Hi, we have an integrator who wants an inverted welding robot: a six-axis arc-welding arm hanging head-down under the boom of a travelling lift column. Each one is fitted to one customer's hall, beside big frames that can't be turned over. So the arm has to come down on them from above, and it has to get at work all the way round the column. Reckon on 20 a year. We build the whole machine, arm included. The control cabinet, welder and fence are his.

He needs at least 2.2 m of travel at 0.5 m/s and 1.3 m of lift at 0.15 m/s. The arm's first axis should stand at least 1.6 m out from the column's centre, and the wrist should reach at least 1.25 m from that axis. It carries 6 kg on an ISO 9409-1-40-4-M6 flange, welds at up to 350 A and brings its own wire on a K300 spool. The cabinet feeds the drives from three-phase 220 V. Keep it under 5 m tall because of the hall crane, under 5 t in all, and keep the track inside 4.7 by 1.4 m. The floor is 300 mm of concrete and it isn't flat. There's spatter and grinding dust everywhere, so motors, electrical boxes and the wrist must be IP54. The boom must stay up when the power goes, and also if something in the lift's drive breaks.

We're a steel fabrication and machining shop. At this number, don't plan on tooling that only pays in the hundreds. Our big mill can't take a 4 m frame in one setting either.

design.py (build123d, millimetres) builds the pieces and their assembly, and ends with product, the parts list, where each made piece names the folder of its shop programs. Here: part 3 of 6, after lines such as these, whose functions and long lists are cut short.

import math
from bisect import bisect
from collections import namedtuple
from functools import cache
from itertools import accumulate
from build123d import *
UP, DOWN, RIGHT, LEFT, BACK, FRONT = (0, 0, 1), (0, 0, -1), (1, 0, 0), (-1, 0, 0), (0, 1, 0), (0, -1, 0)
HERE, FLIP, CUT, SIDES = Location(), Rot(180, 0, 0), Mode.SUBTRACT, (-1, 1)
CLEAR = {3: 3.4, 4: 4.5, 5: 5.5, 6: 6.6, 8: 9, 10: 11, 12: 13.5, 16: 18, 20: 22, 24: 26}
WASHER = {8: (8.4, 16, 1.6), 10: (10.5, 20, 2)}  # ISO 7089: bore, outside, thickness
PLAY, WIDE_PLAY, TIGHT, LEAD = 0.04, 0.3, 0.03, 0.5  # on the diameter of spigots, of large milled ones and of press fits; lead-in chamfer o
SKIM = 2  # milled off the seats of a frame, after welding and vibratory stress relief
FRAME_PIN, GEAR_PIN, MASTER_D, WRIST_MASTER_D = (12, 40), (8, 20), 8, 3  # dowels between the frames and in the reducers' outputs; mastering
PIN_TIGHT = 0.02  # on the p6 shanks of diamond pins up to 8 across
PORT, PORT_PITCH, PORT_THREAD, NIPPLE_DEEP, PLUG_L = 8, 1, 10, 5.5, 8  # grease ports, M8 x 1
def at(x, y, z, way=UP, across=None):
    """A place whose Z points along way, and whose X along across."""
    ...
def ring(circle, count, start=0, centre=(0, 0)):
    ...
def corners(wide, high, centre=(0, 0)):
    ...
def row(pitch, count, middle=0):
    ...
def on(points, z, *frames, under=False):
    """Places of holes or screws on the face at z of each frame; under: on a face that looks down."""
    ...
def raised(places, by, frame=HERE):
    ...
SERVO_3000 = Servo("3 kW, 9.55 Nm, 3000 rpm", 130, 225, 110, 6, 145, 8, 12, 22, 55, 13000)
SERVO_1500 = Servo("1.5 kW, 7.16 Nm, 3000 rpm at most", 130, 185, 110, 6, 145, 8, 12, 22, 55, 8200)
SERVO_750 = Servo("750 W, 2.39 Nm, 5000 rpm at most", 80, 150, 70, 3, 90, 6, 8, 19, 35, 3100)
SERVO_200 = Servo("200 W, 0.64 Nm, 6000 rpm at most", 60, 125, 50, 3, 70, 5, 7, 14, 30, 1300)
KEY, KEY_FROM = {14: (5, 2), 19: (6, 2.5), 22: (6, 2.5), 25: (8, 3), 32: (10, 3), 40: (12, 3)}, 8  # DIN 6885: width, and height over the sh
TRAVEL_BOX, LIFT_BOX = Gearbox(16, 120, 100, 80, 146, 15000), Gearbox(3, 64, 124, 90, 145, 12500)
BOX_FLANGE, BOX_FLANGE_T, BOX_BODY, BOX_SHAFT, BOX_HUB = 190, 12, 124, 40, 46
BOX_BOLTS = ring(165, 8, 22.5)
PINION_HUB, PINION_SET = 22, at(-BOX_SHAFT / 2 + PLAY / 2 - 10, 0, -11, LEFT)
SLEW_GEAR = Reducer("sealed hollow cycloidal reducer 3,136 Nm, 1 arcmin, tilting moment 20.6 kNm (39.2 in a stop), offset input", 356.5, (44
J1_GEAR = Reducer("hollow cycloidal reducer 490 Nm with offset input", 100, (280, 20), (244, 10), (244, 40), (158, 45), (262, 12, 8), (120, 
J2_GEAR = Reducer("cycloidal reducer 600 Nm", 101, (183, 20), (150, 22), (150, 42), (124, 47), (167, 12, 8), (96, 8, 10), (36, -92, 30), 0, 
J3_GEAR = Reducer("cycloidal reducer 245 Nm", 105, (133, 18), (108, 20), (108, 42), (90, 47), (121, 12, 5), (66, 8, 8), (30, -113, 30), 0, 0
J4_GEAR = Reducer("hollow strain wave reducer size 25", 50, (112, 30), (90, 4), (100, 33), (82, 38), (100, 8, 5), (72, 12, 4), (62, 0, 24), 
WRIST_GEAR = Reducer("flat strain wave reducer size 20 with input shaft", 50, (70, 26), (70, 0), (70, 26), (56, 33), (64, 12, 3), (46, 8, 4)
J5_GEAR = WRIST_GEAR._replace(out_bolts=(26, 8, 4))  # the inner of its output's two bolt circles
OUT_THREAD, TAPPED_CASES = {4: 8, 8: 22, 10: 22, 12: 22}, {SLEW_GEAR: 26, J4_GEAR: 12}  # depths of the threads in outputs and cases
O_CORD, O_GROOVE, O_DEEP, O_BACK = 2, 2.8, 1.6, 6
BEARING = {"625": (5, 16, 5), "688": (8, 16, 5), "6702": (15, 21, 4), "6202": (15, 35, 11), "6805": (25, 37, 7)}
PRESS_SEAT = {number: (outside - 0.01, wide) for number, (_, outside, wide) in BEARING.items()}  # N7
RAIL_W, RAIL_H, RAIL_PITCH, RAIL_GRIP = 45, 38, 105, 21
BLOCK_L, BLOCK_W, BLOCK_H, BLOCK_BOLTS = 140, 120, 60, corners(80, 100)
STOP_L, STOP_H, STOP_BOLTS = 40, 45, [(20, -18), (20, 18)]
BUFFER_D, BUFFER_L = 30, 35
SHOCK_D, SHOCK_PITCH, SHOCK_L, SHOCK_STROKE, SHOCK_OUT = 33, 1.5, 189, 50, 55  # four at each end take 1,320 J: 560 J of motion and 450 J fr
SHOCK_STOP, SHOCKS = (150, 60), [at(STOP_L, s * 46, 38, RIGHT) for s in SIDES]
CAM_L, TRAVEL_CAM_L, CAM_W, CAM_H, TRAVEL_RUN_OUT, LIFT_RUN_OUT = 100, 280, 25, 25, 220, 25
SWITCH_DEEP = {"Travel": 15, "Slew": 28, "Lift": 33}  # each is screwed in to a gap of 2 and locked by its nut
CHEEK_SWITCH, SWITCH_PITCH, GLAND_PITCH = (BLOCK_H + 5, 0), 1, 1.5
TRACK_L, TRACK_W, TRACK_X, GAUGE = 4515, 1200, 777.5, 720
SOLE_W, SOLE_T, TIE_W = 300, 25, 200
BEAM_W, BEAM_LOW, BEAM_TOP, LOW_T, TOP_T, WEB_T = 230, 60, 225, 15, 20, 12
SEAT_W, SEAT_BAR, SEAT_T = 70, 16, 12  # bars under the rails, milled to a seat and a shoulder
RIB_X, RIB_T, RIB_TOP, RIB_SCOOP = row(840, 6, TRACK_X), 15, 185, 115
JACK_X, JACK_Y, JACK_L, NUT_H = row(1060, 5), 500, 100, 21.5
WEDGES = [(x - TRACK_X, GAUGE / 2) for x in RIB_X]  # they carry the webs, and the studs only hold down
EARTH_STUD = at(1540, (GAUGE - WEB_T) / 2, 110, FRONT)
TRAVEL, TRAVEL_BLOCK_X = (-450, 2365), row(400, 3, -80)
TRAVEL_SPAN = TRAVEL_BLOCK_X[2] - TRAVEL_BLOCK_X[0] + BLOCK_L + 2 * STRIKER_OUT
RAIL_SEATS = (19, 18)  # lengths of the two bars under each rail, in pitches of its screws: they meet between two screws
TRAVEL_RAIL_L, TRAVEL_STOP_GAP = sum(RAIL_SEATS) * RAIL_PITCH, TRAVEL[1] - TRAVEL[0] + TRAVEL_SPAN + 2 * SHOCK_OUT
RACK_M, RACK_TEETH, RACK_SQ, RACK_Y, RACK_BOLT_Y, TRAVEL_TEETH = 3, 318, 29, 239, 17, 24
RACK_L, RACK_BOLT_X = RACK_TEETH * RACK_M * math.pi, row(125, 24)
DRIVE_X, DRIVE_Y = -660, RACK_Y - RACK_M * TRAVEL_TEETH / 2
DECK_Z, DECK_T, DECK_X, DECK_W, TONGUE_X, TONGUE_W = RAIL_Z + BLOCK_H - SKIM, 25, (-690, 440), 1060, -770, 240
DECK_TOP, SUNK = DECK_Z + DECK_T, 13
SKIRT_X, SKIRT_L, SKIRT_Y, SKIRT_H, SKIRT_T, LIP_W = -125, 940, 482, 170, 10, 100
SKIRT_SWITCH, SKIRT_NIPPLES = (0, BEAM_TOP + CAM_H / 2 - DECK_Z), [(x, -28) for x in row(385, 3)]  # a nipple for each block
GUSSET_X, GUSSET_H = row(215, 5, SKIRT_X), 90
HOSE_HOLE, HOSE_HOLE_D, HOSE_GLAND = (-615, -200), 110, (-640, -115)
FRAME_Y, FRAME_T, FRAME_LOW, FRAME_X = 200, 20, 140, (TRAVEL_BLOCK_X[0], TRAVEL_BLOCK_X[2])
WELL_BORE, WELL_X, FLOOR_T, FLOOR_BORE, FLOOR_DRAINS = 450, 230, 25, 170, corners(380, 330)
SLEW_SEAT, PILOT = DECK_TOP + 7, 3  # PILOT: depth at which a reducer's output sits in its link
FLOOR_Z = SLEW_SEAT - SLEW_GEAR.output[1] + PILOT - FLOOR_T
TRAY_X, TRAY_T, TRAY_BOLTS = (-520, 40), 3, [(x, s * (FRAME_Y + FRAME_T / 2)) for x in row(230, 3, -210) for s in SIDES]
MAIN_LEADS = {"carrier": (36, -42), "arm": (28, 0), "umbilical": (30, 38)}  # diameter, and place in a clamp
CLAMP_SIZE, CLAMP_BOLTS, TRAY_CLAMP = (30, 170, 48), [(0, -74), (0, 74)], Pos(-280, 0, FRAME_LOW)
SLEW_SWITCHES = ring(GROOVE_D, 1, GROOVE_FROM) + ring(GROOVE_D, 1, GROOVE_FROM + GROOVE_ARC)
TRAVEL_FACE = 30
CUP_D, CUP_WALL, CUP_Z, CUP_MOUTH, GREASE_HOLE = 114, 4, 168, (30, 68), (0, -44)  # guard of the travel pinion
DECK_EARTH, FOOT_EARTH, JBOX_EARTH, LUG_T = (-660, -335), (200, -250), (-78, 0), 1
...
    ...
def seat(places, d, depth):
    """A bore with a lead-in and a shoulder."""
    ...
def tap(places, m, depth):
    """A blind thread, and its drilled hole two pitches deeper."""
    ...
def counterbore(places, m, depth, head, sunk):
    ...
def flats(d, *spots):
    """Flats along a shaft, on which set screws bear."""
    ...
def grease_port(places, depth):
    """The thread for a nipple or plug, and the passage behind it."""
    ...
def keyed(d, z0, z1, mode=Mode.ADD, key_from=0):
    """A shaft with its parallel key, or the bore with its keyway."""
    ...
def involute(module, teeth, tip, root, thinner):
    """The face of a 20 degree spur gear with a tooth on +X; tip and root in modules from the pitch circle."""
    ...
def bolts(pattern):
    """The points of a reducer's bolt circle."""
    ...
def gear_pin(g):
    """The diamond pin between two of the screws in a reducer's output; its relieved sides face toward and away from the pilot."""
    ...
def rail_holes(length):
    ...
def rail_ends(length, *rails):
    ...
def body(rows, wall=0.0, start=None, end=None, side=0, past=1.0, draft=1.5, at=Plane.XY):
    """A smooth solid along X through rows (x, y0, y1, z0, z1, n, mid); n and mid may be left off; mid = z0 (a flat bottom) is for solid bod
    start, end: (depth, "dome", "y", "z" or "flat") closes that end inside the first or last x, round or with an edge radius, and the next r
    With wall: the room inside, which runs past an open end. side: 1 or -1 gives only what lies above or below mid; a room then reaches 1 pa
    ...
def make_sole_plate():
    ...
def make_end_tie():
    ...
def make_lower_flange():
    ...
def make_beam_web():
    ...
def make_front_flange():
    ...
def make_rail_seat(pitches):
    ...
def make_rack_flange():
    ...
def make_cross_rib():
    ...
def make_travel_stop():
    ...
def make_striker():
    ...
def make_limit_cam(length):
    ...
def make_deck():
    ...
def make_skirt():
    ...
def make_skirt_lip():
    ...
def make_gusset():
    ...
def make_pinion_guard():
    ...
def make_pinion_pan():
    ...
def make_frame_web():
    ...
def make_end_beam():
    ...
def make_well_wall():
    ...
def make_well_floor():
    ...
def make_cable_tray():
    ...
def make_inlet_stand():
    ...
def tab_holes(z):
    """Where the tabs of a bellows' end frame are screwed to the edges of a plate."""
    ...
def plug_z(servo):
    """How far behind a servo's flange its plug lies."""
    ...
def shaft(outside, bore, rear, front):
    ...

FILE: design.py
def make_wrist_adapter():
    top, spigot = ADAPTER_T + PILOT, ADAPTER_SPIGOT - PLAY
    with BuildPart() as p:
        turned([(ADAPTER_BORE, 0), (ADAPTER_D, 0), (ADAPTER_D, ADAPTER_T), (spigot, ADAPTER_T), (spigot, top - LEAD), (spigot - 2 * LEAD, top), (ADAPTER_BORE, top)])
        seat([FLIP], J4_GEAR.output[0], PILOT)
        counterbore(on(bolts(J4_GEAR.out_bolts), top), 4, top, 7.5, ADAPTER_SUNK)
        drill(on(ADAPTER_BOLTS, ADAPTER_T, Rot(0, 0, 90)), CLEAR[4], ADAPTER_T)
        drill(J4_MASTERS[1:], WRIST_MASTER_D, MASTER_DEEP)
    return p.part


def make_gear_cap():
    top = CARTRIDGE_TOP + GEAR_CAP_T
    with BuildPart() as p:
        shaft(GEAR_CAP_D, GEAR_CAP_BORE, CHEEK_OUT, top)
        seat([at(0, 0, CHEEK_OUT, DOWN)], WRIST_GEAR.body[0], CARTRIDGE_TOP - CHEEK_OUT)
        drill(on(bolts(WRIST_GEAR.case_bolts), top), 3, GEAR_CAP_T)
        drill(on(GEAR_CAP_BOLTS, top), CLEAR[5], top - CHEEK_OUT)
        block(-GEAR_CAP_D, 0, -KEY_SLOT[0] / 2, KEY_SLOT[0] / 2, top - KEY_SLOT[1], top, CUT)
    return p.part


def make_tension_arm():
    with BuildPart() as p:
        with BuildSketch(Pos(TENSION_L / 2, 0)):
            SlotCenterToCenter(TENSION_L, 14)
        extrude(amount=TENSION_T)
        rod(CLEAR[5], 0, TENSION_T, CUT)
        drill(on([(TENSION_L, 0)], TENSION_T), 6, TENSION_T)
    return p.part


def make_wrist_cover():
    ends = dict(start=(30, "dome"), end=(WRIST_COVER[-1][0], "dome"), side=1)
    with BuildPart() as p:
        add(body(WRIST_COVER, **ends))
        add(body(WRIST_COVER, WRIST_COVER_WALL, **ends), mode=CUT)
        for spot, high in zip(WRIST_COVER_BOLTS, WRIST_COVER_BOSSES):
            rod(12, 0, high, places=[Pos(*spot)])
            counterbore(on([spot], high), 4, high, 8.5, high - WRIST_COVER_GRIP)
    return p.part


def make_cartridge():
    with BuildPart() as p:
        turned([(CARTRIDGE_BORE, MITRE_BACK), *CARTRIDGE_OUTSIDE, (CARTRIDGE_BORE, CARTRIDGE_TOP)])
        seat([at(0, 0, MITRE_BACK, DOWN), Pos(0, 0, CARTRIDGE_TOP)], *PRESS_SEAT["688"])
        drill(on(CARTRIDGE_BOLTS, CARTRIDGE_TOP), CLEAR[3], CARTRIDGE_TOP - CHEEK_OUT)
    return p.part


def make_swing_housing():
    g, front, under = WRIST_GEAR, at(BALL_FLAT, 0, 0, RIGHT), at(0, 0, -BALL_HALF, DOWN)
    with BuildPart() as p:
        Sphere(BALL_R, rotation=(0, 0, 180))
        block(-BALL_R - 1, BALL_FLAT, -BALL_R - 1, BALL_R + 1, -BALL_HALF, BALL_HALF, Mode.INTERSECT)
        rod(g.body[0] + 2, J5_FACE + PILOT, BALL_HALF, CUT)
        seat([Pos(0, 0, J5_FACE + PILOT)], g.output[0], PILOT)
        drill(on(bolts(J5_GEAR.out_bolts), J5_FACE), CLEAR[4], BALL_WEB)
        seat([under], *PRESS_SEAT["6805"])
        drill([under], IDLER_ROOM, BALL_HALF + J5_FACE - BALL_WEB)
        seat([front], g.body[0], PILOT)
        drill([front], BALL_BORE, BALL_FLAT + 20)
        tap(on(bolts(g.case_bolts), -PILOT, front), 3, 10)
        grease_port(BALL_PORTS, BALL_PORT_DEEP)
        drill([*on([J5_MASTER], -BALL_HALF, under=True), J6_MASTERS[0]], WRIST_MASTER_D, MASTER_DEEP)
        drill(on(BALL_POCKETS, BALL_HALF), 22, 2 * BALL_HALF)
    return p.part


def make_tool_flange():
    with BuildPart() as p:
        rod(FLANGE_D, -PILOT, FLANGE_T - FLANGE_STEP)
        chamfer(p.edges().filter_by(GeomType.CIRCLE), LEAD)
        rod(FLANGE_SPIGOT - PLAY / 2, 0, FLANGE_T)  # h8
        chamfer(p.edges().sort_by(Axis.Z)[-1], LEAD)
        seat([at(0, 0, -PILOT, DOWN)], WRIST_GEAR.output[0], PILOT)
        seat([Pos(0, 0, FLANGE_T)], FLANGE_RECESS, 6)
        rod(18, 0, FLANGE_T, CUT)
        counterbore(on(bolts(WRIST_GEAR.out_bolts), FLANGE_T), 4, FLANGE_T, 7.5, FLANGE_SUNK)
        drill(J6_MASTERS[1:], WRIST_MASTER_D, MASTER_DEEP)
        tap(on(FLANGE_BOLTS, FLANGE_T), 6, 12)
        drill(on(FLANGE_DOWEL, FLANGE_T), FLANGE_PIN[0], 7)
    return p.part


def make_torch_holder():
    half = HOLDER_T / 2
    with BuildPart() as p:
        with BuildSketch(Plane.XY.offset(-half)) as s:
            Polygon(*HOLDER, align=None)
            fillet([v for v in s.vertices() if (round(v.X), round(v.Y)) in (HOLDER[2], HOLDER[6])], CASE_R)
        extrude(amount=HOLDER_T)
        drill([at(CLAMP_X + CLAMP_L, -TORCH_OFFSET, 0, RIGHT)], TORCH_D, CLAMP_L)
        block(CLAMP_X, CLAMP_X + CLAMP_L, HOLDER[3][1], -TORCH_OFFSET, -SLIT / 2, SLIT / 2, CUT)
        drill(on([CLAMP_SCREW], half), CLEAR[5], half)
        drill(on([CLAMP_SCREW], 0), 5, half)
        drill(on(HOLDER_BOLTS, HOLDER_FOOT, AXIAL), CLEAR[6], HOLDER_FOOT)
        drill(on(HOLDER_DOWELS, HOLDER_FOOT, AXIAL), HOLDER_PIN[0], HOLDER_FOOT)
        drill(on([TORCH_PIN], 0, at(CLAMP_X + CLAMP_L, -TORCH_OFFSET, 0, RIGHT)), 4, 9)
    return p.part


# ---- Standard parts
@cache
def make_screw(standard, m, length):
    socket = {3: 2.5, 4: 3, 5: 4, 6: 5, 8: 6, 10: 8, 12: 10, 16: 14, 20: 17}[m]
    with BuildPart() as p:
        turned([(0, -length), (m - min(0.24 * m, 1.2), -length), (m, min(0.12 * m, 0.6) - length), (m, 0), (0, 0)])
        if standard == "ISO4762":
            top = m
            rod({3: 5.5, 4: 7, 5: 8.5, 6: 10, 8: 13, 10: 16, 12: 18, 16: 24, 20: 30}[m], 0, top)
        elif standard == "ISO7380":
            top, socket = 0.55 * m, socket - 1
            head = {4: 7.6, 5: 9.5, 6: 10.5}[m]
            turned([(0, 0), (head, 0), (head, 0.15 * top), (0.8 * head, 0.6 * top), (0.5 * head, top), (0, top)])
        else:
            top, socket = 0, m / 2
        prism(ring(socket / math.cos(math.pi / 6), 6), top - 0.4 * m, top, mode=CUT)
    return p.part


def make_nut(m, flats, high):
    with BuildPart() as p:
        prism(ring(flats / math.cos(math.pi / 6), 6), 0, high)
        rod(m, 0, high, CUT)
    return p.part


def make_pin(d, z0, z1, bore=0):
    with BuildPart() as p:
        shaft(d, bore, z0, z1)
    return p.part


def make_diamond_pin(d, length, shank, tight=PIN_TIGHT, play=PLAY):
    """Its head is relieved along X, so that it locates only across the line to its round partner, a dowel or a pilot."""
    with BuildPart() as p:
        prism([(-d / 3, 0), (0, -0.7 * d), (d / 3, 0), (0, 0.7 * d)], shank, length)
        rod(d - play, 0, length, Mode.INTERSECT)
        rod(d + tight, 0, shank)
    return p.part


def make_end_cap(d):
    with BuildPart() as p:
        rod(d + 0.2, 0, HUB_CAP_T)
        rod(d - 4, 0, HUB_CAP_T - 2, CUT)
    return p.part


@cache
def make_bearing_ring(number, outer):
    d, outside, wide = BEARING[number]
    race = d + 0.32 * (outside - d)
    return make_pin(outside, 0, wide, race + 0.1) if outer else make_pin(race, 0, wide, d)


def make_o_ring(inside):
    with BuildPart() as p:
        Torus((inside + O_CORD) / 2, O_CORD / 2)
    return p.part


def make_shaft_seal(d, outside, wide):
    with BuildPart() as p:
        turned([(d + 2, -wide), (outside + 0.2, -wide), (outside + 0.2, 0), (outside - 3, 0), (outside - 3, 2 - wide), (d + 5, 2 - wide), (d + 4, -1), (d + 1, -1), (d - 0.6, -2)])
    return p.part


def rail_section(length, gap, mode):
    half = [(RAIL_W / 2 + gap, 0), (RAIL_W / 2 + gap, 16), (RAIL_W / 2 - 5 + gap, 21), (RAIL_W / 2 - 5 + gap, 25), (RAIL_W / 2 + gap, 30), (RAIL_W / 2 + gap, RAIL_H + gap)]
    with BuildSketch(Plane.YZ) as s:
        Polygon(*half, *[(-y, z) for y, z in half[::-1]], align=None)
    extrude(s.sketch, length / 2, both=True, mode=mode)


def make_rail(length):
    with BuildPart() as p:
        rail_section(length, 0, Mode.ADD)
        counterbore(on(rail_holes(length), RAIL_H), 12, RAIL_H, 20, RAIL_H - RAIL_GRIP)
    return p.part


@cache
def make_guide_block():
    with BuildPart() as p:
        block(-BLOCK_L / 2, BLOCK_L / 2, -50, 50, 10, BLOCK_H - 2)
        block(-52, 52, -BLOCK_W / 2, BLOCK_W / 2, BLOCK_H - 24, BLOCK_H)
        rail_section(BLOCK_L, PLAY, CUT)
        drill(on(BLOCK_BOLTS, BLOCK_H), 12, 22)
    return p.part


def make_levelling_wedge():
    high = BEAM_LOW - SOLE_T
    with BuildPart() as p:
        prism(corners(55, 105), 0, high, 3)
        rod(16, 0, 12, places=[at(0, 52.5, high / 2, BACK)])
    return p.part


def make_earth_lug(m):
    with BuildPart() as p:
        rod(2 * m, 0, LUG_T)
        block(-m / 2, m / 2, 0, 2.5 * m, 0, LUG_T)
        rod(CLEAR[m], 0, LUG_T, CUT)
    return p.part


def make_buffer():
    with BuildPart() as p:
        turned([(0, -14), (8, -14), (8, 0), (BUFFER_D, 0), (BUFFER_D - 4, BUFFER_L), (0, BUFFER_L)])
    return p.part


def make_shock_absorber():
    """Drawn from the face of its lock nut."""
    tip = -STOP_L - SHOCK_OUT
    with BuildPart() as p:
        turned([(0, tip), (25, tip), (25, tip + 13), (10, tip + 13), (10, tip + SHOCK_STROKE), (SHOCK_D, tip + SHOCK_STROKE), (SHOCK_D, 0), (40, 0), (40, 6.5), (SHOCK_D, 6.5), (SHOCK_D, tip + SHOCK_L), (0, tip + SHOCK_L)])
    return p.part


def make_rack():
    step, lean = RACK_M * math.pi, math.tan(math.radians(20))
    gap = lambda y: step / 4 + 0.04 - y * lean
    root, tip = 1.25 * RACK_M, -RACK_M
    teeth = [q for x in row(step, RACK_TEETH, -step / 2) for q in ((x + gap(root), root), (x + gap(tip), tip), (x + step - gap(tip), tip), (x + step - gap(root), root))]
    end = RACK_L / 2 - 0.2
    with BuildPart() as p:
        prism([(-end, root), *teeth, (end, root), (end, RACK_SQ + tip), (-end, RACK_SQ + tip)], 0, RACK_SQ)
        drill(on([(x, RACK_BOLT_Y) for x in RACK_BOLT_X], RACK_SQ), 8, 20)
    return p.part


def make_pinion(module, teeth, wide):
    with BuildPart() as p:
        extrude(involute(module, teeth, 1, 1.25, 0.05 * module), wide, dir=UP)
        rod(BOX_SHAFT + 20, -PINION_HUB, 0)
        keyed(BOX_SHAFT, -PINION_HUB, wide, CUT)
        rod(8, -13, 2, CUT, [PINION_SET])
    return p.part


def make_ball_screw():
    low, high = SCREW_Z
    with BuildPart() as p:
        turned([(0, low - FLOAT_L), (JOURNAL, low - FLOAT_L), (JOURNAL, low), (SCREW_D, low), (SCREW_D, high), (JOURNAL, high), (JOURNAL, COUPLING_Z), (0, COUPLING_Z)])
        keyed(SCREW_END, COUPLING_Z, SCREW_TOP)
        keyed(BRAKE_SHAFT, BRAKE_Z + BRAKE_HUB[1] - 3, BRAKE_Z)
        rod(BRAKE_SHAFT - PLAY, BRAKE_Z, low - FLOAT_L)
    return p.part


def make_ball_nut():
    with BuildPart() as p:  # DIN 69051 flange nut, with the safety nut below it
        turned([(0, -60), (70, -60), (70, -NUT_FLANGE), (110, -NUT_FLANGE), (110, 0), (NUT_D - PLAY, 0), (NUT_D - PLAY, 77), (0, 77)])
        block(-60, 60, -42.5, 42.5, -60, 77, Mode.INTERSECT)
        rod(SCREW_D + 0.1, -60, 77, CUT)
        drill(on(NUT_BOLTS, 0), CLEAR[10], NUT_FLANGE)
    return p.part


def sleeve(length, gap):
    return [(52 + gap, 0), (52 + gap, 8 - gap / 2), (66 + gap, 8 - gap / 2), (66 + gap, length - 8 + gap / 2), (52 + gap, length - 8 + gap / 2), (52 + gap, length)]


def make_support(length):
    with BuildPart() as p:
        block(-80, 80, SUPPORT_H - SUPPORT_SHOULDER, SUPPORT_H, 0, length)
        block(-50, 50, -50, SUPPORT_H, 0, length)
        turned([(0, 0), *sleeve(length, 0.1), (0, length)], CUT)
        counterbore(on(SUPPORT_HOLES[length], SUPPORT_SHOULDER, at(0, SUPPORT_H, 0, FRONT)), 16, SUPPORT_SHOULDER, 26, SUPPORT_SUNK)
    return p.part


def make_support_ring(length, locknut=0):
    with BuildPart() as p:
        turned([(0, 0), *sleeve(length, 0), (0, length)])
        if locknut:
            turned([(0, length), (52, length), (52, length + 1), (62, length + 1), (62, length + locknut), (0, length + locknut)])
        rod(JOURNAL, 0, length + locknut, CUT)
    return p.part


def make_screw_brake():
    with BuildPart() as p:
        shaft(BRAKE_D, 40, -BRAKE_H, 0)
        rod(BRAKE_HUB[0] + 0.1, BRAKE_HUB[1] - 0.05, BRAKE_HUB[2] + 0.05, CUT)
        drill(on(BRAKE_BOLTS, 0), CLEAR[6], BRAKE_H)
    return p.part


def make_brake_hub():
    with BuildPart() as p:
        rod(*BRAKE_HUB)
        keyed(BRAKE_SHAFT, *BRAKE_HUB[1:], CUT)
    return p.part


def coupling_sets(d, length):
    return [at(-d / 2, 0, z, LEFT) for z in (length / 4, 3 * length / 4)]


def make_coupling(d, length, first, second):
    with BuildPart() as p:
        rod(d, 0, length)
        chamfer(p.edges().filter_by(GeomType.CIRCLE), 1)
        (keyed if first in KEY else rod)(first, 0, length / 2, CUT)
        keyed(second, length / 2, length, CUT)
        drill(coupling_sets(d, length), 8 if d > 40 else 4, d / 2)
    return p.part


def servo_outline(s):
    half, notch = s.square / 2, s.circle / 2 / math.sqrt(2) - 1.1 * s.screw
    quarter = [(half, notch - 2), (notch, notch), (notch - 2, half)]
    return [(a * x - b * y, b * x + a * y) for a, b in ((1, 0), (0, 1), (-1, 0), (0, -1)) for x, y in quarter]


def servo_joints(s):
    """Where the stator ends and the brake ends, behind the flange."""
    return -0.6 * s.length, -s.length + 0.26 * s.square


@cache
def make_stator(s):
    back, _ = servo_joints(s)
    with BuildPart() as p:
        prism(corners(s.square, s.square), -s.flange, 0, 0.14 * s.square if s.square > 100 else 5)
        prism(servo_outline(s), back, -s.flange)
        rod(s.spigot - PLAY, 0, s.step)
        rod(s.shaft + PLAY, back, s.step, CUT)
        rod(s.square / 2 + 1, back + 9.95, -s.flange - 3.95, CUT)
        drill(on(ring(s.circle, 4, 45), 0), CLEAR[s.screw], s.flange)
    return p.part


@cache
def make_rotor(s):
    back, brake = servo_joints(s)
    with BuildPart() as p:
        keyed(s.shaft, brake - 6, s.reach, key_from=KEY_FROM + 6 - brake)
        rod(s.square / 2, back + 10, -s.flange - 4)
        rod(0.6 * s.square, back - 12, back - 8)
    return p.part


@cache
def make_brake(s):
    back, brake = servo_joints(s)
    with BuildPart() as p:
        prism(servo_outline(s), brake, back)
        rod(s.shaft + 2, brake, back, CUT)
        rod(0.6 * s.square + 2, back - 12.2, back - 7.8, CUT)
    return p.part


@cache
def make_encoder(s):
    _, brake = servo_joints(s)
    with BuildPart() as p:
        rod(0.84 * s.square, -s.length, brake)
        chamfer(p.edges().sort_by(Axis.Z)[0], 0.03 * s.square)
        rod(0.17 * s.square, 0.3 * s.square, s.square / 2, places=[at(0, 0, -plug_z(s), RIGHT)])  # keyed hybrid plug
        rod(s.shaft + 1, brake - 7, brake, CUT)
    return p.part


def make_gearbox_case(g):
    s = SERVO_3000
    with BuildPart() as p:
        turned([(0, -g.height), (BOX_BODY, -g.height), (BOX_BODY, -BOX_FLANGE_T), (BOX_FLANGE, -BOX_FLANGE_T), (BOX_FLANGE, 0), (g.pilot, 0), (g.pilot, g.nose - 1), (g.pilot - 2, g.nose), (0, g.nose)])
        prism(corners(s.square, s.square), -g.height, 20 - g.height, 12)
        seat([at(0, 0, -g.height, DOWN)], s.spigot, s.step + 1)
        rod(BOX_HUB + 0.1, -g.height, 6.05, CUT)
        rod(BOX_SHAFT + PLAY, 0, g.nose, CUT)
        drill(on(BOX_BOLTS, 0), CLEAR[12], BOX_FLANGE_T)
        drill(on(ring(s.circle, 4, 45), -g.height, under=True), 8, 20)
    return p.part


def make_gearbox_input(g):
    with BuildPart() as p:
        rod(BOX_HUB, KEY_FROM - 1, g.height - 0.1)
        keyed(SERVO_3000.shaft, 0, SERVO_3000.reach, CUT)
    return p.part


def make_gearbox_output(g):
    with BuildPart() as p:
        rod(BOX_HUB, 0, 6)
        keyed(BOX_SHAFT, 0, g.reach, key_from=g.nose + 4)
    return p.part


def bearing_line(g, gap):
    """The outside of a reducer's output, with the ridge of its main bearing."""
    d, z = g.output[0] - PLAY + gap, g.body[1] - 7
    return [(d, z - 2), (d + 4, z), (d, z + 2)]


@cache
def make_reducer_case(g):
    bore, groove = g.output[0] - PLAY + 0.1, g.pilot[0] - 2 * O_DEEP
    with BuildPart() as p:
        rod(g.body[0] - PLAY, 0, g.body[1])
        if g.pilot[1]:
            rod(g.flange[0], 0, g.flange[1])
            rod(g.pilot[0] - PLAY, -g.pilot[1], 0)
        turned([(0, -g.pilot[1]), (bore, -g.pilot[1]), *bearing_line(g, 0.1), (bore, g.body[1]), (0, g.body[1])], CUT)
        if g in (J1_GEAR, J2_GEAR, J3_GEAR):
            turned([(d, z - O_BACK) for d, z in corners(20, O_GROOVE, (groove + 10, 0))], CUT)
        if g in TAPPED_CASES:
            drill(on(bolts(g.case_bolts), 0, under=True), g.case_bolts[2], TAPPED_CASES[g])
        else:
            drill(on(bolts(g.case_bolts), g.flange[1]), CLEAR[g.case_bolts[2]], g.flange[1])
    return p.part


@cache
def make_reducer_output(g):
    (d, high), m = g.output, g.out_bolts[2]
    with BuildPart() as p:
        turned([(0, LEAD), (d - PLAY, LEAD), *bearing_line(g, 0), (d - PLAY, high), (0, high)])
        if g.bore:
            rod(g.bore, 0, high, CUT)
        if not g.offset:
            rod(g.hub[0] + 0.1, 0, g.hub[2] + 0.05, CUT)
        drill(on(bolts(g.out_bolts), high), m, OUT_THREAD[m])
        if m >= 8:
            drill(on(gear_pin(g), high), GEAR_PIN[0], GEAR_PIN[1] / 2)
    return p.part


def make_slew_case():
    g, s = SLEW_GEAR, SERVO_3000
    motor = at(g.offset, 0, -g.pilot[1], DOWN)
    with BuildPart() as p:
        add(make_reducer_case(g))
        shaft(g.output[0] + 1, g.bore, -g.pilot[1], 0)
        rod(12, -g.pilot[1] - 12, -g.pilot[1], places=on(ring(g.output[0], 2, 90), 0))  # grease nipple and outlet, inside the service door
        seat([motor], s.spigot, s.step + 1)
        drill([motor], g.hub[0] + 0.1, g.pilot[1] + g.hub[2] + 0.05)
        drill(on(ring(s.circle, 4, 45), 0, motor), s.screw, 20)
    return p.part


def make_j1_case():
    with BuildPart() as p:
        add(make_reducer_case(J1_GEAR))
        rod(2 * J1_PORT_R + 12, -J1_GEAR.pilot[1], 0, CUT)  # room of the input gears
        rod(J1_GEAR.hub[0] + 0.1, J1_GEAR.hub[1], J1_GEAR.hub[2] + 0.05, CUT, [Pos(J1_GEAR.offset, 0)])
    return p.part


def make_input_gear(g, servo, behind):
    """A cycloidal reducer's input, keyed on the shaft of a servo that stands so far behind its seat."""
    with BuildPart() as p:
        rod(g.hub[0], g.hub[1] + behind, g.hub[2] + behind)
        keyed(servo.shaft, 0, servo.reach, CUT)
    return p.part


def make_wave_generator(reach, flat):
    with BuildPart() as p:
        rod(*WRIST_GEAR.hub)
        rod(8, -reach, WRIST_GEAR.hub[1])
        flats(8, -flat)
    return p.part


def make_bush(flange=0):
    with BuildPart() as p:
        rod(J5_TUBE[1] - PLAY, 0, BUSH_L)
        if flange:
            rod(flange, BUSH_L, BUSH_L + 1)
        rod(J6_SHAFT[0] + 0.06, 0, BUSH_L + 1, CUT)
    return p.part


def make_collar():
    d, wide = COLLAR
    with BuildPart() as p:
        shaft(d, J6_SHAFT[0], 0, wide)
        drill([set_spot(d, wide / 2, 0)], 4, d / 2)
    return p.part


def roller_race(gap):
    return [(9 + gap, 4), (11 + gap, 6), (9 + gap, 8), (9 + gap, ROLLER_W + 0.5)]


def make_roller_stud():
    with BuildPart() as p:
        turned([(0, -13), (6, -13), (6, 0), (9, 0), *roller_race(0), (0, ROLLER_W + 0.5)])
    return p.part


def make_roller():
    with BuildPart() as p:
        turned([(ROLLER_D, 0.5), (9.1, 0.5), *roller_race(0.1), (ROLLER_D, ROLLER_W + 0.5)])
    return p.part


def pulley_d(kind):
    return kind.teeth * kind.pitch / math.pi - BELT_T


def set_spot(bore, z, length):
    """A radial set screw whose tip bears on the shaft."""
    return at(-bore / 2 - length, 0, z, LEFT)


@cache
def make_pulley(kind, bore):
    d, end, nose = pulley_d(kind), kind.length, bore + 2.4
    with BuildPart() as p:
        turned([(0, 0), (nose, 0), (nose, 1), (kind.hub, 1), (kind.hub, end - 12), (d + 6, end - 12), (d + 6, end - 11), (d, end - 11), (d, end - 1), (d + 6, end - 1), (d + 6, end), (0, end)])
        keyed(bore, 0, end, CUT) if bore == SERVO_200.shaft else rod(bore, 0, end, CUT)
        drill([set_spot(kind.hub, PULLEY_SET, 0)], 4, kind.hub / 2)
    return p.part


@cache
def make_belt(kind, span):
    with BuildPart() as p:
        with BuildSketch(Pos(span / 2, 0, kind.length - 6 - BELT_W / 2)):
            SlotCenterToCenter(span, pulley_d(kind) + 2 * BELT_T)
            SlotCenterToCenter(span, pulley_d(kind), mode=CUT)
        extrude(amount=BELT_W)
    return p.part


def belt_line(apex, r, clear):
    """Round both wrist pulleys at radius r, and under the roller at radius clear."""
    roller, rear = Vector(ROLLER.position.X, ROLLER.position.Y), Vector(apex, 0)
    first, second = [(roller - c).normalized().rotate(Axis.Z, s * math.degrees(math.acos((r + clear) / (roller - c).length))) for c, s in ((rear, 1), (Vector(), -1))]
    under = [roller - n * clear for n in (second, (first + second).normalized(), first)]
    arcs = [((0, -r), (r, 0), second * r), under, (rear + first * r, (apex - r, 0), (apex, -r))]
    return Wire([e for a, b in zip(arcs, arcs[1:] + arcs[:1]) for e in (Edge.make_three_point_arc(*a), Edge.make_line(a[2], b[0]))])


def make_wrist_belt(apex):
    r, clear = pulley_d(WRIST_PULLEY) / 2, ROLLER_D / 2
    with BuildPart() as p:
        extrude(Pos(0, 0, WRIST_PULLEY.length - 6 - BELT_W / 2) * Face(belt_line(apex, r + BELT_T, clear), [belt_line(apex, r, clear + BELT_T)]), BELT_W, dir=UP)
    return p.part


@cache
def make_mitre_gear(bore, back=MITRE_BACK):
    """Straight teeth on a 45 degree cone whose apex is the origin."""
    cone, toe = MITRE_M * MITRE_TEETH / math.sqrt(2), 0.72
    flank = [(-1.55 * MITRE_M, 0.9 * MITRE_M), (-0.6 * MITRE_M, 0.87 * MITRE_M), (0, 0.74 * MITRE_M), (MITRE_M, 0.31 * MITRE_M)]
    heel = [Vector((cone + h) / math.sqrt(2), w, (cone - h) / math.sqrt(2)) for h, w in flank + [(h, -w) for h, w in flank[::-1]]]
    tooth = Solid.make_loft([Wire.make_polygon(heel), Wire.make_polygon([q * toe for q in heel])], True)
    d, z = (cone - 1.25 * MITRE_M) * math.sqrt(2), (cone + 1.25 * MITRE_M) / math.sqrt(2)
    with BuildPart() as p:
        turned([(bore, z * 0.7), (d * 0.7, z * 0.7), (d * 1.03, z * 1.03), (24, 19), (24, back - 1), (bore + 2.4, back - 1), (bore + 2.4, back), (bore, back)])
        with PolarLocations(0, MITRE_TEETH):
            add(tooth)
        drill([set_spot(24, MITRE_SET, 0)], 4, 12)
    return p.part


def make_bellows(length):
    def fold(z, out):
        x, y, back = COL_W / 2 + out - 28, ROOT_Y + 34 - out, COL_FRONT - 2
        half = [(x, back), (x, y), (-x, y), (-x, back), (BELLOWS_T - x, back), (BELLOWS_T - x, y + BELLOWS_T), (x - BELLOWS_T, y + BELLOWS_T), (x - BELLOWS_T, back)]
        return Wire.make_polygon([(*q, z) for q in half])
    count, half = 2 * round(length / PLEAT), COL_W / 2
    with BuildPart() as p:
        add(Solid.make_loft([fold(BELLOWS_T + (length - 2 * BELLOWS_T) * k / count, PLEAT_DEEP * (k % 2)) for k in range(count + 1)], True))
        frame = [(half + BELLOWS_T, COL_FRONT - 2), (half + BELLOWS_T, ROOT_Y), (-half - BELLOWS_T, ROOT_Y), (-half - BELLOWS_T, COL_FRONT - 2),
                 (32 - half, COL_FRONT - 2), (32 - half, SADDLE_Y - 10), (half - 32, SADDLE_Y - 10), (half - 32, COL_FRONT - 2)]
        for z in (0, length - BELLOWS_T):
            prism(frame, z, z + BELLOWS_T)
        tabs = tab_holes(-TAB) + tab_holes(length + TAB)
        block(-TAB, TAB, -TAB, TAB, 0, BELLOWS_T, places=tabs)
        rod(CLEAR[5], 0, BELLOWS_T, CUT, tabs)
    return p.part


def make_cable_sleeve():
    legs = [(s * CHAIN_R, z + CHAIN_IN - CHAIN_LOOP_Z) for s, (_, z) in zip((1, -1), GUARD_SPOTS)]
    with BuildPart() as p:
        for thick, wide, mode in ((CHAIN_T, CHAIN_W, Mode.ADD), (CHAIN_T - 2 * CHAIN_WALL, CHAIN_W - 2 * CHAIN_WALL, CUT)):
            with BuildSketch():
                Circle(CHAIN_R + thick / 2)
                Circle(CHAIN_R - thick / 2, mode=CUT)
                Rectangle(4 * CHAIN_R, 2 * CHAIN_R, align=(Align.CENTER, Align.MIN), mode=CUT)
                for x, top in legs:
                    with Locations((x, top / 2)):
                        Rectangle(thick, top)
            extrude(amount=wide / 2, both=True, mode=mode)
        drill(raised(CHAIN_SCREWS, -GUARD_T, CHAIN_AT.inverse()), CLEAR[6], CHAIN_WALL)
    return p.part

def make_inlet_box():
    long, wide, high = INLET_SIZE
    with BuildPart() as p:
        prism(corners(long, wide, (INLET_X, 0)), 0, high, 8)
        chamfer(p.edges().group_by(Axis.Z)[-1], 3)
        rod(46, 0, 14, places=[at(x, -wide / 2, high / 2, FRONT) for x in row(55, 3, -10)])
        drill(on(INLET_BOLTS, 0, under=True), 6, 12)
    return p.part


def make_oiler():
    with BuildPart() as p:
        prism(corners(70, 112), 0, 4, 8)
        turned([(0, 4), (70, 4), (70, 50), (62, 54), (62, 120), (50, 130), (24, 130), (24, 140), (0, 140)])
        drill(on(OILER_BOLTS, 4), CLEAR[8], 4)
    return p.part


def make_fitting(thread, deep, d, high, bore=0):
    """A switch, socket, gland or vent: its thread points down from a hexagon."""
    with BuildPart() as p:
        turned([(0, -deep), (thread, -deep), (thread, 0), (thread, 4), (d, 4), (d, high - 2), (d - 4, high), (0, high)])
        prism(ring(thread + 8, 6), 0, 4)
        if bore:
            rod(bore, -deep, high, CUT)
    return p.part


def make_switch(axis):
    return make_fitting(12, SWITCH_DEEP[axis], 12, 30)


def make_nipple(deep):
    with BuildPart() as p:
        turned([(0, -deep), (PORT, -deep), (PORT, 3), (5, 5), (5, 6), (6.5, 7.5), (4.5, 10), (0, 10)])
        prism(ring(10.4, 6), 0.5, 3.5)
        rod(2, -deep, 10, CUT)
    return p.part


def make_cable_clamp():
    long, wide, high = CLAMP_SIZE
    with BuildPart() as p:  # its two halves are drawn as one
        prism(corners(long, wide), 0, high, 3)
        for d, y in MAIN_LEADS.values():
            rod(d, -long, long, CUT, [at(0, y, high / 2, RIGHT)])
        drill(on(CLAMP_BOLTS, high), CLEAR[6], high)
    return p.part


def make_harness_clip():
    with BuildPart() as p:
        rod(CLIP_BORE + 4, -6, 6, places=[AXIAL])
        block(-6, 6, CLIP_BORE / 2, CLIP_OUT, -3, 0)
        rod(11, -CLIP_POST, 0, places=[Pos(0, CLIP_OUT)])
        rod(CLIP_BORE, -6, 6, CUT, [AXIAL])
        drill([Pos(0, CLIP_OUT)], CLEAR[6], CLIP_POST)
    return p.part


def make_spool_case():
    ears = on([(-x, y) for x, y in SPOOL_BOLTS], 0)
    with BuildPart() as p:
        rod(SPOOL_D, 0, SPOOL_W)
        fillet(p.edges().sort_by(Axis.Z)[-1], 15)
        rod(40, 0, SPOOL_EAR, places=ears)
        rod(24, -60, 0, places=[at(*SPOOL_OUT, RIGHT)])
        rod(CLEAR[8], 0, SPOOL_EAR, CUT, ears)
    return p.part


def make_heavy_socket():
    with BuildPart() as p:
        prism(corners(43, 140), 0, 4, 4)
        prism(corners(34, 111), -14, 28, 3)
        prism(corners(38, 115), 22, 30, 4)
        drill(on(HEAVY_BOLTS, 4), CLEAR[4], 4)
    return p.part


def make_terminal_strip():
    long, wide, high = STRIP_SIZE
    with BuildPart() as p:
        prism(corners(long, wide), 0, high, 2)
        block(-0.5, 0.5, -wide / 2, wide / 2, high - 2, high, CUT, [Pos(x, 0) for x in row(18, 8)])
        drill(on(STRIP_BOLTS, 0, under=True), 4, 10)
    return p.part


def make_grommet(d, wall):
    with BuildPart() as p:
        turned([(d - 4, -wall - 3), (d, -wall - 3), (1.06 * d, -wall), (1.025 * d, -wall), (1.025 * d, 0), (d + 8, 0), (d + 8, 3), (d + 4, 6), (d - 1, 6), (d - 4, 3)])
    return p.part


def make_board_post():
    with BuildPart() as p:
        prism(ring(6.3, 6), 0, POST_H)
        rod(3, -5, 0)
        rod(3, POST_H - 8, POST_H, CUT)
    return p.part


FEEDER_AT, FEEDER_OUT, FEEDER_IN, FEEDER_POWER = FORE * Pos(0, 0, -CASE_H / 2 - FEEDER_PLATE_T), (-118, 115, -40), (-272, 115, -40), (-255, 136, -62)


def make_wire_feeder():
    with BuildPart() as p:
        prism([(-255, 75), (-138, 75), (-138, 155), (-255, 155)], -75, 0, 10)
        rod(56, 0, 45, places=[at(-195, 75, -42, FRONT)])
        rod(26, FEEDER_IN[0], FEEDER_OUT[0], places=[at(0, *FEEDER_IN[1:], RIGHT)])
        drill(on(FEEDER_BOLTS, 0), 6, 14)
    return p.part


def make_collision_sensor():
    with BuildPart() as p:
        turned([(0, -4), (FLANGE_RECESS - PLAY, -4), (FLANGE_RECESS - PLAY, 0), (70, 0), (SENSOR_D, 14), (SENSOR_D, 58), (SENSOR_D - 6, 60), (SENSOR_D, 62), (SENSOR_D, SENSOR_L - 8), (86, SENSOR_L), (0, SENSOR_L)])
        counterbore(on(FLANGE_BOLTS, SENSOR_L), 6, SENSOR_L, 11, SENSOR_L - 50)
        drill(on(FLANGE_DOWEL, 0, under=True), FLANGE_PIN[0], 8)
        drill(on(HOLDER_BOLTS, SENSOR_L), 6, 16)
        drill(on(HOLDER_DOWELS, SENSOR_L), HOLDER_PIN[0], HOLDER_PIN_DEEP)
    return p.part


def make_torch():
    with BuildPart() as p:
        turned([(0, -24), (TORCH_D - PLAY, -24), (TORCH_D - PLAY, CLAMP_L), (TORCH_COLLAR, CLAMP_L), (TORCH_COLLAR, CLAMP_L + 18), (22, CLAMP_L + 30), (22, NECK_L), (0, NECK_L)])
        drill(on([TORCH_PIN], CLAMP_L, under=True), 4 + PLAY, 9)
        with BuildSketch(Plane.XY.offset(NECK_L)):
            Circle(11)
        revolve(axis=Axis((NECK_R, 0, NECK_L), BACK), revolution_arc=NECK_BEND)
        turned([(0, 0), (22, 0), (22, 30), (28, 34), (28, NOZZLE_L - 20), (20, NOZZLE_L), (16, NOZZLE_L), (16, NOZZLE_L - 20), (6, NOZZLE_L - 20), (6, NOZZLE_L), (0, NOZZLE_L)], places=[NOZZLE])
    return p.part


# ---- The list of copies: fit() notes each one's body and place, for joins and order to refer to
COPIES, SHAPES, STANDARD = {}, {}, {}


def fit(name, body_name, shape, *places):
    bodies = body_name if isinstance(body_name, list) else [body_name] * len(places)
    COPIES[name], SHAPES[name] = list(zip(bodies, places)), shape
    return [place * shape for place in places]


def stock(name, bought, body_name, shape, *places):
    STANDARD[name] = {"bought": bought}
    return fit(name, body_name, shape, *places)


def screws(name, body_name, m, length, places, standard="ISO4762"):
    return stock(name, f"{standard} M{m}x{length}", body_name, make_screw(standard, m, length), *places)


def washers(name, body_name, m, places):
    bore, outside, thick = WASHER[m]
    return stock(name, f"ISO7089 M{m}", body_name, make_pin(outside, 0, thick, bore), *places)


def bearing_rings(name, number, body_name, *places):
    return stock(name, f"BEARING {number}", body_name, make_bearing_ring(number, name.endswith("outer")), *places)


# Hole, wall, and the copy that has the hole
GROMMETS = {"Deck grommet": (HOSE_HOLE_D, DECK_T, "Deck"), "Column grommet": (GUARD_PORT_D, GUARD_BACK_T + WALL, "Right wall"),
            "Boom grommet": (GUARD_PORT_D, GUARD_BACK_T + SKIN, "Boom right"), "Port grommet": (JBOX_PORT_D, JBOX_END, "Junction back"), "Grommet": (J1_GEAR.bore, TURRET_WALL + 2, "Turret"),
            "Link grommet": (LINK_PORT_D + 3, LINK_WALL + 1, "Link arm")}


def grommet(name, body_name, *places):
    return fit(name, body_name, make_grommet(*GROMMETS[name][:2]), *places)


SERVOS = {"Travel": (SERVO_3000, "carriage"), "Slew": (SERVO_3000, "column"), "Lift": (SERVO_3000, "column"), "J1": (SERVO_1500, "boom"), "J2": (SERVO_1500, "turret"),
          "J3": (SERVO_750, "forearm"), "J4": (SERVO_200, "forearm"), "J5": (SERVO_200, "forearm"), "J6": (SERVO_200, "forearm")}
SERVO_PARTS = {"stator": make_stator, "rotor": make_rotor, "brake": make_brake, "encoder": make_encoder}


def servo(axis, part):
    size, carrier = SERVOS[axis]
    if part == "motor screw":
        return screws(f"{axis} {part}", carrier, size.screw, {8: 25, 6: 20, 5: 12 if axis in BELT_X else 16}[size.screw], on(ring(size.circle, 4, 45), -size.flange, MOTOR_AT[axis], under=True))
    return fit(f"{axis} {part}", f"{axis} rotor" if part == "rotor" else carrier, SERVO_PARTS[part](size), MOTOR_AT[axis])


if __name__ == "__main__":
    track_sides = [Pos(TRACK_X, 0) * Rot(0, 0, a) for a in (180, 0)]
    jacks = [(x, JACK_Y) for x in JACK_X]
    earthed = ["track", "track", "carriage", "column"]
    earths = [EARTH_STUD, at(EARTH_STUD.position.X, -EARTH_STUD.position.Y, EARTH_STUD.position.Z, BACK, LEFT), Pos(*DECK_EARTH, DECK_TOP), Pos(*FOOT_EARTH, COL_Z[0])]
    arm_earth, grease_nozzle = JBOX * Pos(*JBOX_EARTH, JBOX_END), Pos(DRIVE_X, DRIVE_Y) * Pos(*GREASE_HOLE, CUP_Z - CUP_WALL) * FLIP
    web_z, skirt_z = BEAM_LOW + LOW_T, DECK_Z - SKIRT_H
    travel_stops, lift_stops = rail_ends(TRAVEL_STOP_GAP, *raised(TRAVEL_RAILS, -SEAT_T)), rail_ends(LIFT_RAIL_L, *LIFT_RAILS)
    strikers = rail_ends(TRAVEL_SPAN, *TRAVEL_BLOCKS[1::3]) + rail_ends(LIFT_SPAN, *[rail * Pos(SADDLE_Z - LIFT_RAIL_Z, 0) for rail in LIFT_RAILS])
    skirts = [at(SKIRT_X, s * SKIRT_Y, DECK_Z, (0, s, 0), (-s, 0, 0)) for s in SIDES]
    travel_switch, slew_switches = skirts[1] * Pos(*SKIRT_SWITCH, SKIRT_T), on(SLEW_SWITCHES, COL_Z[0])
    lift_switch = at(-COL_W / 2, SADDLE_Y + CHEEK_SWITCH[0], SADDLE_Z, LEFT)
    travel_pinion, clamps = TRAVEL_DRIVE * Pos(0, 0, TRAVEL_BOX.reach - TRAVEL_FACE), [TRAY_CLAMP, BAR_CLAMP]
    skirt_nipples = on(SKIRT_NIPPLES, SKIRT_T, *skirts)
    cheek_nipples = [at(s * COL_W / 2, SADDLE_Y + y, SADDLE_Z + z, (s, 0, 0)) for s in SIDES for y, z in CHEEK_NIPPLES]
    side_cover, brake_gland, screw_brake = at(-COL_W / 2, *SIDE_HOLE, LEFT), at(BRAKE_GLAND[0], CHANNEL_Y, BRAKE_GLAND[1], FRONT), SCREW * Pos(0, 0, BRAKE_Z)
    root_line = Rot(0, 0, math.degrees(math.atan2(*ROOT_DOWELS[1][::-1])))
    pin_pairs = [[p * root_line for p in on(ROOT_DOWELS, SADDLE_T, SADDLE)], on(ARM_DOWELS, DRUM_H + ARM_PLATE_T, DRUM, under=True), on(DRUM_DOWELS, DRUM_H, DRUM)]
    round_pins, diamond_pins = (raised(pins, -FRAME_PIN[1] / 2) for pins in zip(*pin_pairs))
    gear_pins = [OUTPUT_AT[axis] * Pos(*gear_pin(g)[0], g.output[1] - GEAR_PIN[1] / 2) for axis, g in (("Slew", SLEW_GEAR), ("J1", J1_GEAR), ("J2", J2_GEAR), ("J3", J3_GEAR))]
    gear_pins[0] *= Pos(0, 0, GEAR_PIN[1]) * FLIP  # the sealed slew gearhead only slips over its pin, whose shank sits in the well's floor
    turret_dowel, turret_diamond = on(TURRET_DOWELS, TURRET_PIN_DEEP, DISC, under=True)
    holder_line = Rot(0, 0, Vector(RIGHT).get_angle(Vector(HOLDER_DOWELS[1]) - Vector(HOLDER_DOWELS[0])))
    holder_dowel, holder_diamond = on(HOLDER_DOWELS, SENSOR_L, TOOL)
    j1_washers = on(bolts(J1_GEAR.out_bolts), 0, DISC, under=True)  # hardened washers keep the output screws' heads from sinking into the aluminium
    j2_washers, j3_washers = (on(bolts(gear.out_bolts), LINK_FLOOR, UPPER * Pos(x, 0)) for x, gear, _ in LINK_HUBS)
    lift_blocks = [at(x, RAIL_Y, SADDLE_Z + z, FRONT, UP) for x, z in BLOCK_SPOTS]
    nut, keyed_screw = SCREW * Pos(0, 0, SADDLE_Z - BRACKET_H / 2), SCREW * Rot(0, 0, 90)
    fixed_end, free_end, lift_coupling = SCREW * Pos(0, 0, SCREW_Z[1]), SCREW * Pos(0, 0, SCREW_Z[0] - FLOAT_L), keyed_screw * Pos(0, 0, COUPLING_Z)
    saddle_low, saddle_high = row(SADDLE_H, 2, SADDLE_Z)
    gear_plate, board = GEAR_AT["J1"] * Pos(0, 0, -GEAR_PLATE_T), JBOX * Pos(0, BOARD_Y, JBOX_END + POST_H)
    junction_lid = JBOX * Pos(0, 0, JBOX_L + 2 * JBOX_END)
    motor_cap, link_cap = SHOULDER * Pos(0, 0, J2_MOTOR_FACE) * FLIP, UPPER * Pos(LINK_PORTS[0], 0, LINK_BOSS_Z)
    shafts = FORE * at(0, 0, 0, RIGHT, DOWN)
    adapter, clips = shafts * Pos(0, 0, FORE_FRONT + J4_GEAR.output[1] - PILOT), [*raised(LINK_CLIPS, 0, UPPER), FORE * ELBOW_CLIP]
    tube_pulleys = [shafts * Pos(0, 0, x) for x in BELT_X.values()]
    motor_pulleys = [MOTOR_AT[axis] * Pos(0, 0, SERVO_200.reach - ELBOW_PULLEY.length) for axis in BELT_X]
    j6_coupling = FORE * at(J6_COUPLING_X, 0, 0, LEFT, DOWN)
    feeder_washers = on(FEEDER_PLATE_BOLTS, 0, FEEDER_AT, under=True) + on(FEEDER_BOLTS, FEEDER_PLATE_T, FEEDER_AT)
    cross, crosses = list(CROSS), [CENTRE * place for place in CROSS.values()]
    half_tooth = Rot(0, 0, 180 / MITRE_TEETH)
    tube_mitre = CENTRE * at(J5_APEX, 0, 0, LEFT, DOWN)
    mitre_bodies = [*cross, "J6 rotor", "J6 wave"]
    mitres = [crosses[0] * half_tooth, crosses[1] * half_tooth, HAND * at(0, 0, 0, DOWN) * Rot(0, 0, 5 * 180 / MITRE_TEETH), CENTRE * at(J6_APEX, 0, 0, LEFT, DOWN), HAND * at(0, 0, 0, RIGHT, DOWN)]
    pulley_bodies, wrist_pulleys = [*cross, "J5 wave"], raised([*mitres[:3], CENTRE], CARTRIDGE_TOP)
    cross_bearings = [c * Pos(0, 0, z) for c in crosses for z in (MITRE_BACK, CARTRIDGE_TOP - BEARING["688"][2])]
    trunnion, rear_bearing = crosses[2] * Pos(0, 0, BALL_HALF - BEARING["6805"][2]), shafts * Pos(0, 0, FORE_REAR - PILOT)
    tube_bearing, tip_bearing = CENTRE * at(WRIST_REAR + PILOT, 0, 0, RIGHT), CENTRE * at(WRIST_BORE_END, 0, 0, RIGHT)
    nested_bearing = shafts * Pos(0, 0, J4_TUBE[2] + NEST_DEEP - BEARING["6702"][2])
    wrist_covers = [CENTRE * turn * Pos(0, 0, CHEEK_OUT) for turn in (HERE, FLIP)]
    rollers, slides = [side * ROLLER for side in wrist_covers], [MOTOR_AT[axis] for axis in BELT_X]

    assembly = Compound(children=[
        *fit("Sole plate", "track", make_sole_plate(), *on([(0, (TRACK_W - SOLE_W) / 2)], 0, *track_sides)),  # Sole plate
        *fit("End tie", "track", make_end_tie(), *on([((TRACK_L - TIE_W) / 2, 0)], 0, *track_sides)),  # End tie
        *stock("Jack stud", f"ROD M24x{JACK_L}", "track", make_pin(24, -JACK_L, 0), *on(jacks, JACK_L + 2, *track_sides)),  # Jack stud
        *stock("Levelling nut", "ISO4032 M24", "track", make_nut(24, 36, NUT_H), *on(jacks, BEAM_LOW - NUT_H, *track_sides)),  # Levelling nut
        *stock("Locking nut", "ISO4032 M24", "track", make_nut(24, 36, NUT_H), *on(jacks, web_z, *track_sides)),  # Locking nut
        *fit("Levelling wedge", "track", make_levelling_wedge(), *on(WEDGES, SOLE_T, *track_sides)),  # Levelling wedge
        *fit("Lower flange", "track", make_lower_flange(), *on([(0, GAUGE / 2)], BEAM_LOW, *track_sides)),  # Lower flange
        *fit("Beam web", "track", make_beam_web(), *[at(TRACK_X, (s * GAUGE + WEB_T) / 2, web_z, FRONT) for s in SIDES]),  # Beam web
        *fit("Front flange", "track", make_front_flange(), Pos(TRACK_X, -GAUGE / 2, BEAM_TOP - TOP_T)),  # Front flange
        *fit("Rack flange", "track", make_rack_flange(), Pos(TRACK_X, GAUGE / 2, BEAM_TOP - TOP_T)),  # Rack flange
        *fit("Long rail seat", "track", make_rail_seat(RAIL_SEATS[0]), *on([(-RAIL_SEATS[1] * RAIL_PITCH / 2, 0)], -SEAT_T, *TRAVEL_RAILS)),  # Long rail seat
        *fit("Short rail seat", "track", make_rail_seat(RAIL_SEATS[1]), *on([(RAIL_SEATS[0] * RAIL_PITCH / 2, 0)], -SEAT_T, *TRAVEL_RAILS)),  # Short rail seat
        *fit("Cross rib", "track", make_cross_rib(), *[at(x - RIB_T / 2, 0, web_z, RIGHT) for x in RIB_X]),  # Cross rib
        *fit("Earth lug", earthed, make_earth_lug(10), *earths),  # Earth lug
        *screws("Earth screw", earthed, 10, 12, raised(earths, LUG_T)),  # Earth screw
        *fit("Travel cam", "track", make_limit_cam(TRAVEL_CAM_L), *[Pos(SKIRT_X + end + s * (TRAVEL_CAM_L / 2 - TRAVEL_RUN_OUT), (GAUGE + BEAM_W - CAM_W) / 2, BEAM_TOP) for s, end in zip(SIDES, TRAVEL)]),  # Travel cam
        *fit("Travel rail", "track", make_rail(TRAVEL_RAIL_L), *TRAVEL_RAILS),  # Travel rail
        *screws("Travel rail screw", "track", 12, 45, on(rail_holes(TRAVEL_RAIL_L), RAIL_GRIP, *TRAVEL_RAILS)),  # Travel rail screw
        *fit("Rack", "track", make_rack(), RACK),  # Rack
        *screws("Rack screw", "track", 8, 35, on([(x, RACK_BOLT_Y) for x in RACK_BOLT_X], RACK_SQ + TOP_T, RACK)),  # Rack screw
        *fit("Travel stop", "track", make_travel_stop(), *travel_stops),  # Travel stop
        *screws("Travel stop screw", "track", 12, 65, on(STOP_BOLTS, SHOCK_STOP[1] - SUNK, *travel_stops)),  # Travel stop screw
        *fit("Travel buffer", "track", make_shock_absorber(), *[stop * b for stop in travel_stops for b in SHOCKS]),  # Travel buffer

        *fit("Travel block", "carriage", make_guide_block(), *TRAVEL_BLOCKS),  # Travel block
        *fit("Deck", "carriage", make_deck(), Pos(0, 0, DECK_Z)),  # Deck
        *screws("Deck screw", "carriage", 12, 30, on(BLOCK_BOLTS, BLOCK_H - SKIM + DECK_T - SUNK, *TRAVEL_BLOCKS)),  # Deck screw
        *fit("Skirt", "carriage", make_skirt(), *skirts),  # Skirt
        *fit("Skirt lip", "carriage", make_skirt_lip(), *[Pos(SKIRT_X, s * (DECK_W - LIP_W) / 2, skirt_z - SKIRT_T) for s in SIDES]),  # Skirt lip
        *fit("Gusset", "carriage", make_gusset(), *[at(x - s * SKIRT_T / 2, s * (SKIRT_Y + SKIRT_T), skirt_z, (s, 0, 0), (0, s, 0)) for s in SIDES for x in GUSSET_X]),  # Gusset
        *fit("Striker", ["carriage"] * 4 + ["boom"] * 4, make_striker(), *[end * at(0, 0, 0, LEFT, FRONT) for end in strikers]),  # Striker
        *fit("Pinion guard", "carriage", make_pinion_guard(), Pos(DRIVE_X, DRIVE_Y, CUP_Z)),  # Pinion guard
        *fit("Pinion pan", "carriage", make_pinion_pan(), Pos(DRIVE_X, DRIVE_Y, CUP_Z - CUP_WALL)),  # Pinion pan
        *fit("Grease nozzle", "carriage", make_fitting(6, 22, 11, 16, 3), grease_nozzle),  # Grease nozzle
        *fit("Frame web", "carriage", make_frame_web(), *[at(0, y, 0, FRONT) for y in (-FRAME_Y, FRAME_Y + FRAME_T)]),  # Frame web
        *fit("End beam", "carriage", make_end_beam(), *[at(x - FRAME_T / 2, 0, 0, RIGHT) for x in FRAME_X]),  # End beam
        *fit("Well wall", "carriage", make_well_wall(), *[at(x, 0, 0, RIGHT) for x in (-WELL_X - FRAME_T, WELL_X)]),  # Well wall
        *fit("Well floor", "carriage", make_well_floor(), Pos(0, 0, FLOOR_Z)),  # Well floor
        *fit("Cable tray", "carriage", make_cable_tray(), Pos(0, 0, FRAME_LOW - TRAY_T)),  # Cable tray
        *screws("Tray screw", "carriage", 6, 12, on(TRAY_BOLTS, FRAME_LOW - TRAY_T, under=True), "ISO7380"),  # Tray screw
        *fit("Cable clamp", ["carriage", "column"], make_cable_clamp(), *clamps),  # Cable clamp
        *screws("Cable clamp screw", ["carriage"] * 2 + ["column"] * 2, 6, 60, on(CLAMP_BOLTS, CLAMP_SIZE[2], *clamps)),  # Cable clamp screw
        *stock("Cable clamp nut", "ISO4032 M6", "carriage", make_nut(6, 10, 5.2), *on(CLAMP_BOLTS, -TRAY_T, TRAY_CLAMP, under=True)),  # Cable clamp nut
        *fit("Bulkhead nipple", ["carriage"] * 6 + ["boom"] * 6, make_nipple(18), *skirt_nipples, *cheek_nipples),  # Bulkhead nipple
        *fit("Travel switch", "carriage", make_switch("Travel"), travel_switch),  # Travel switch
        *fit("Travel gearbox", "carriage", make_gearbox_case(TRAVEL_BOX), TRAVEL_DRIVE),  # Travel gearbox
        *fit("Travel gearbox input", "Travel rotor", make_gearbox_input(TRAVEL_BOX), MOTOR_AT["Travel"]),  # Travel gearbox input
        *fit("Travel gearbox output", "Travel shaft", make_gearbox_output(TRAVEL_BOX), TRAVEL_DRIVE),  # Travel gearbox output
        *screws("Travel gearbox screw", "carriage", 12, 30, on(BOX_BOLTS, -BOX_FLANGE_T, TRAVEL_DRIVE, under=True)),  # Travel gearbox screw
        *fit("Travel pinion", "Travel shaft", make_pinion(RACK_M, TRAVEL_TEETH, TRAVEL_FACE), travel_pinion),  # Travel pinion
        *screws("Pinion set screw", "Travel shaft", 8, 10, [travel_pinion * PINION_SET], "ISO4026"),  # Pinion set screw
        *servo("Travel", "stator"),  # Travel stator
        *servo("Travel", "rotor"),  # Travel rotor
        *servo("Travel", "brake"),  # Travel brake
        *servo("Travel", "encoder"),  # Travel encoder

        *servo("Travel", "motor screw"),  # Travel motor screw
        *fit("Inlet stand", "carriage", make_inlet_stand(), STAND_AT),  # Inlet stand
        *screws("Stand screw", "carriage", 8, 20, on(STAND_BOLTS, STAND.thickness, STAND_AT)),  # Stand screw
        *fit("Inlet box", "carriage", make_inlet_box(), STAND_AT * Pos(0, 0, STAND_H)),  # Inlet box
        *screws("Inlet box screw", "carriage", 6, 16, on(INLET_BOLTS, STAND_H - STAND.thickness, STAND_AT, under=True)),  # Inlet box screw
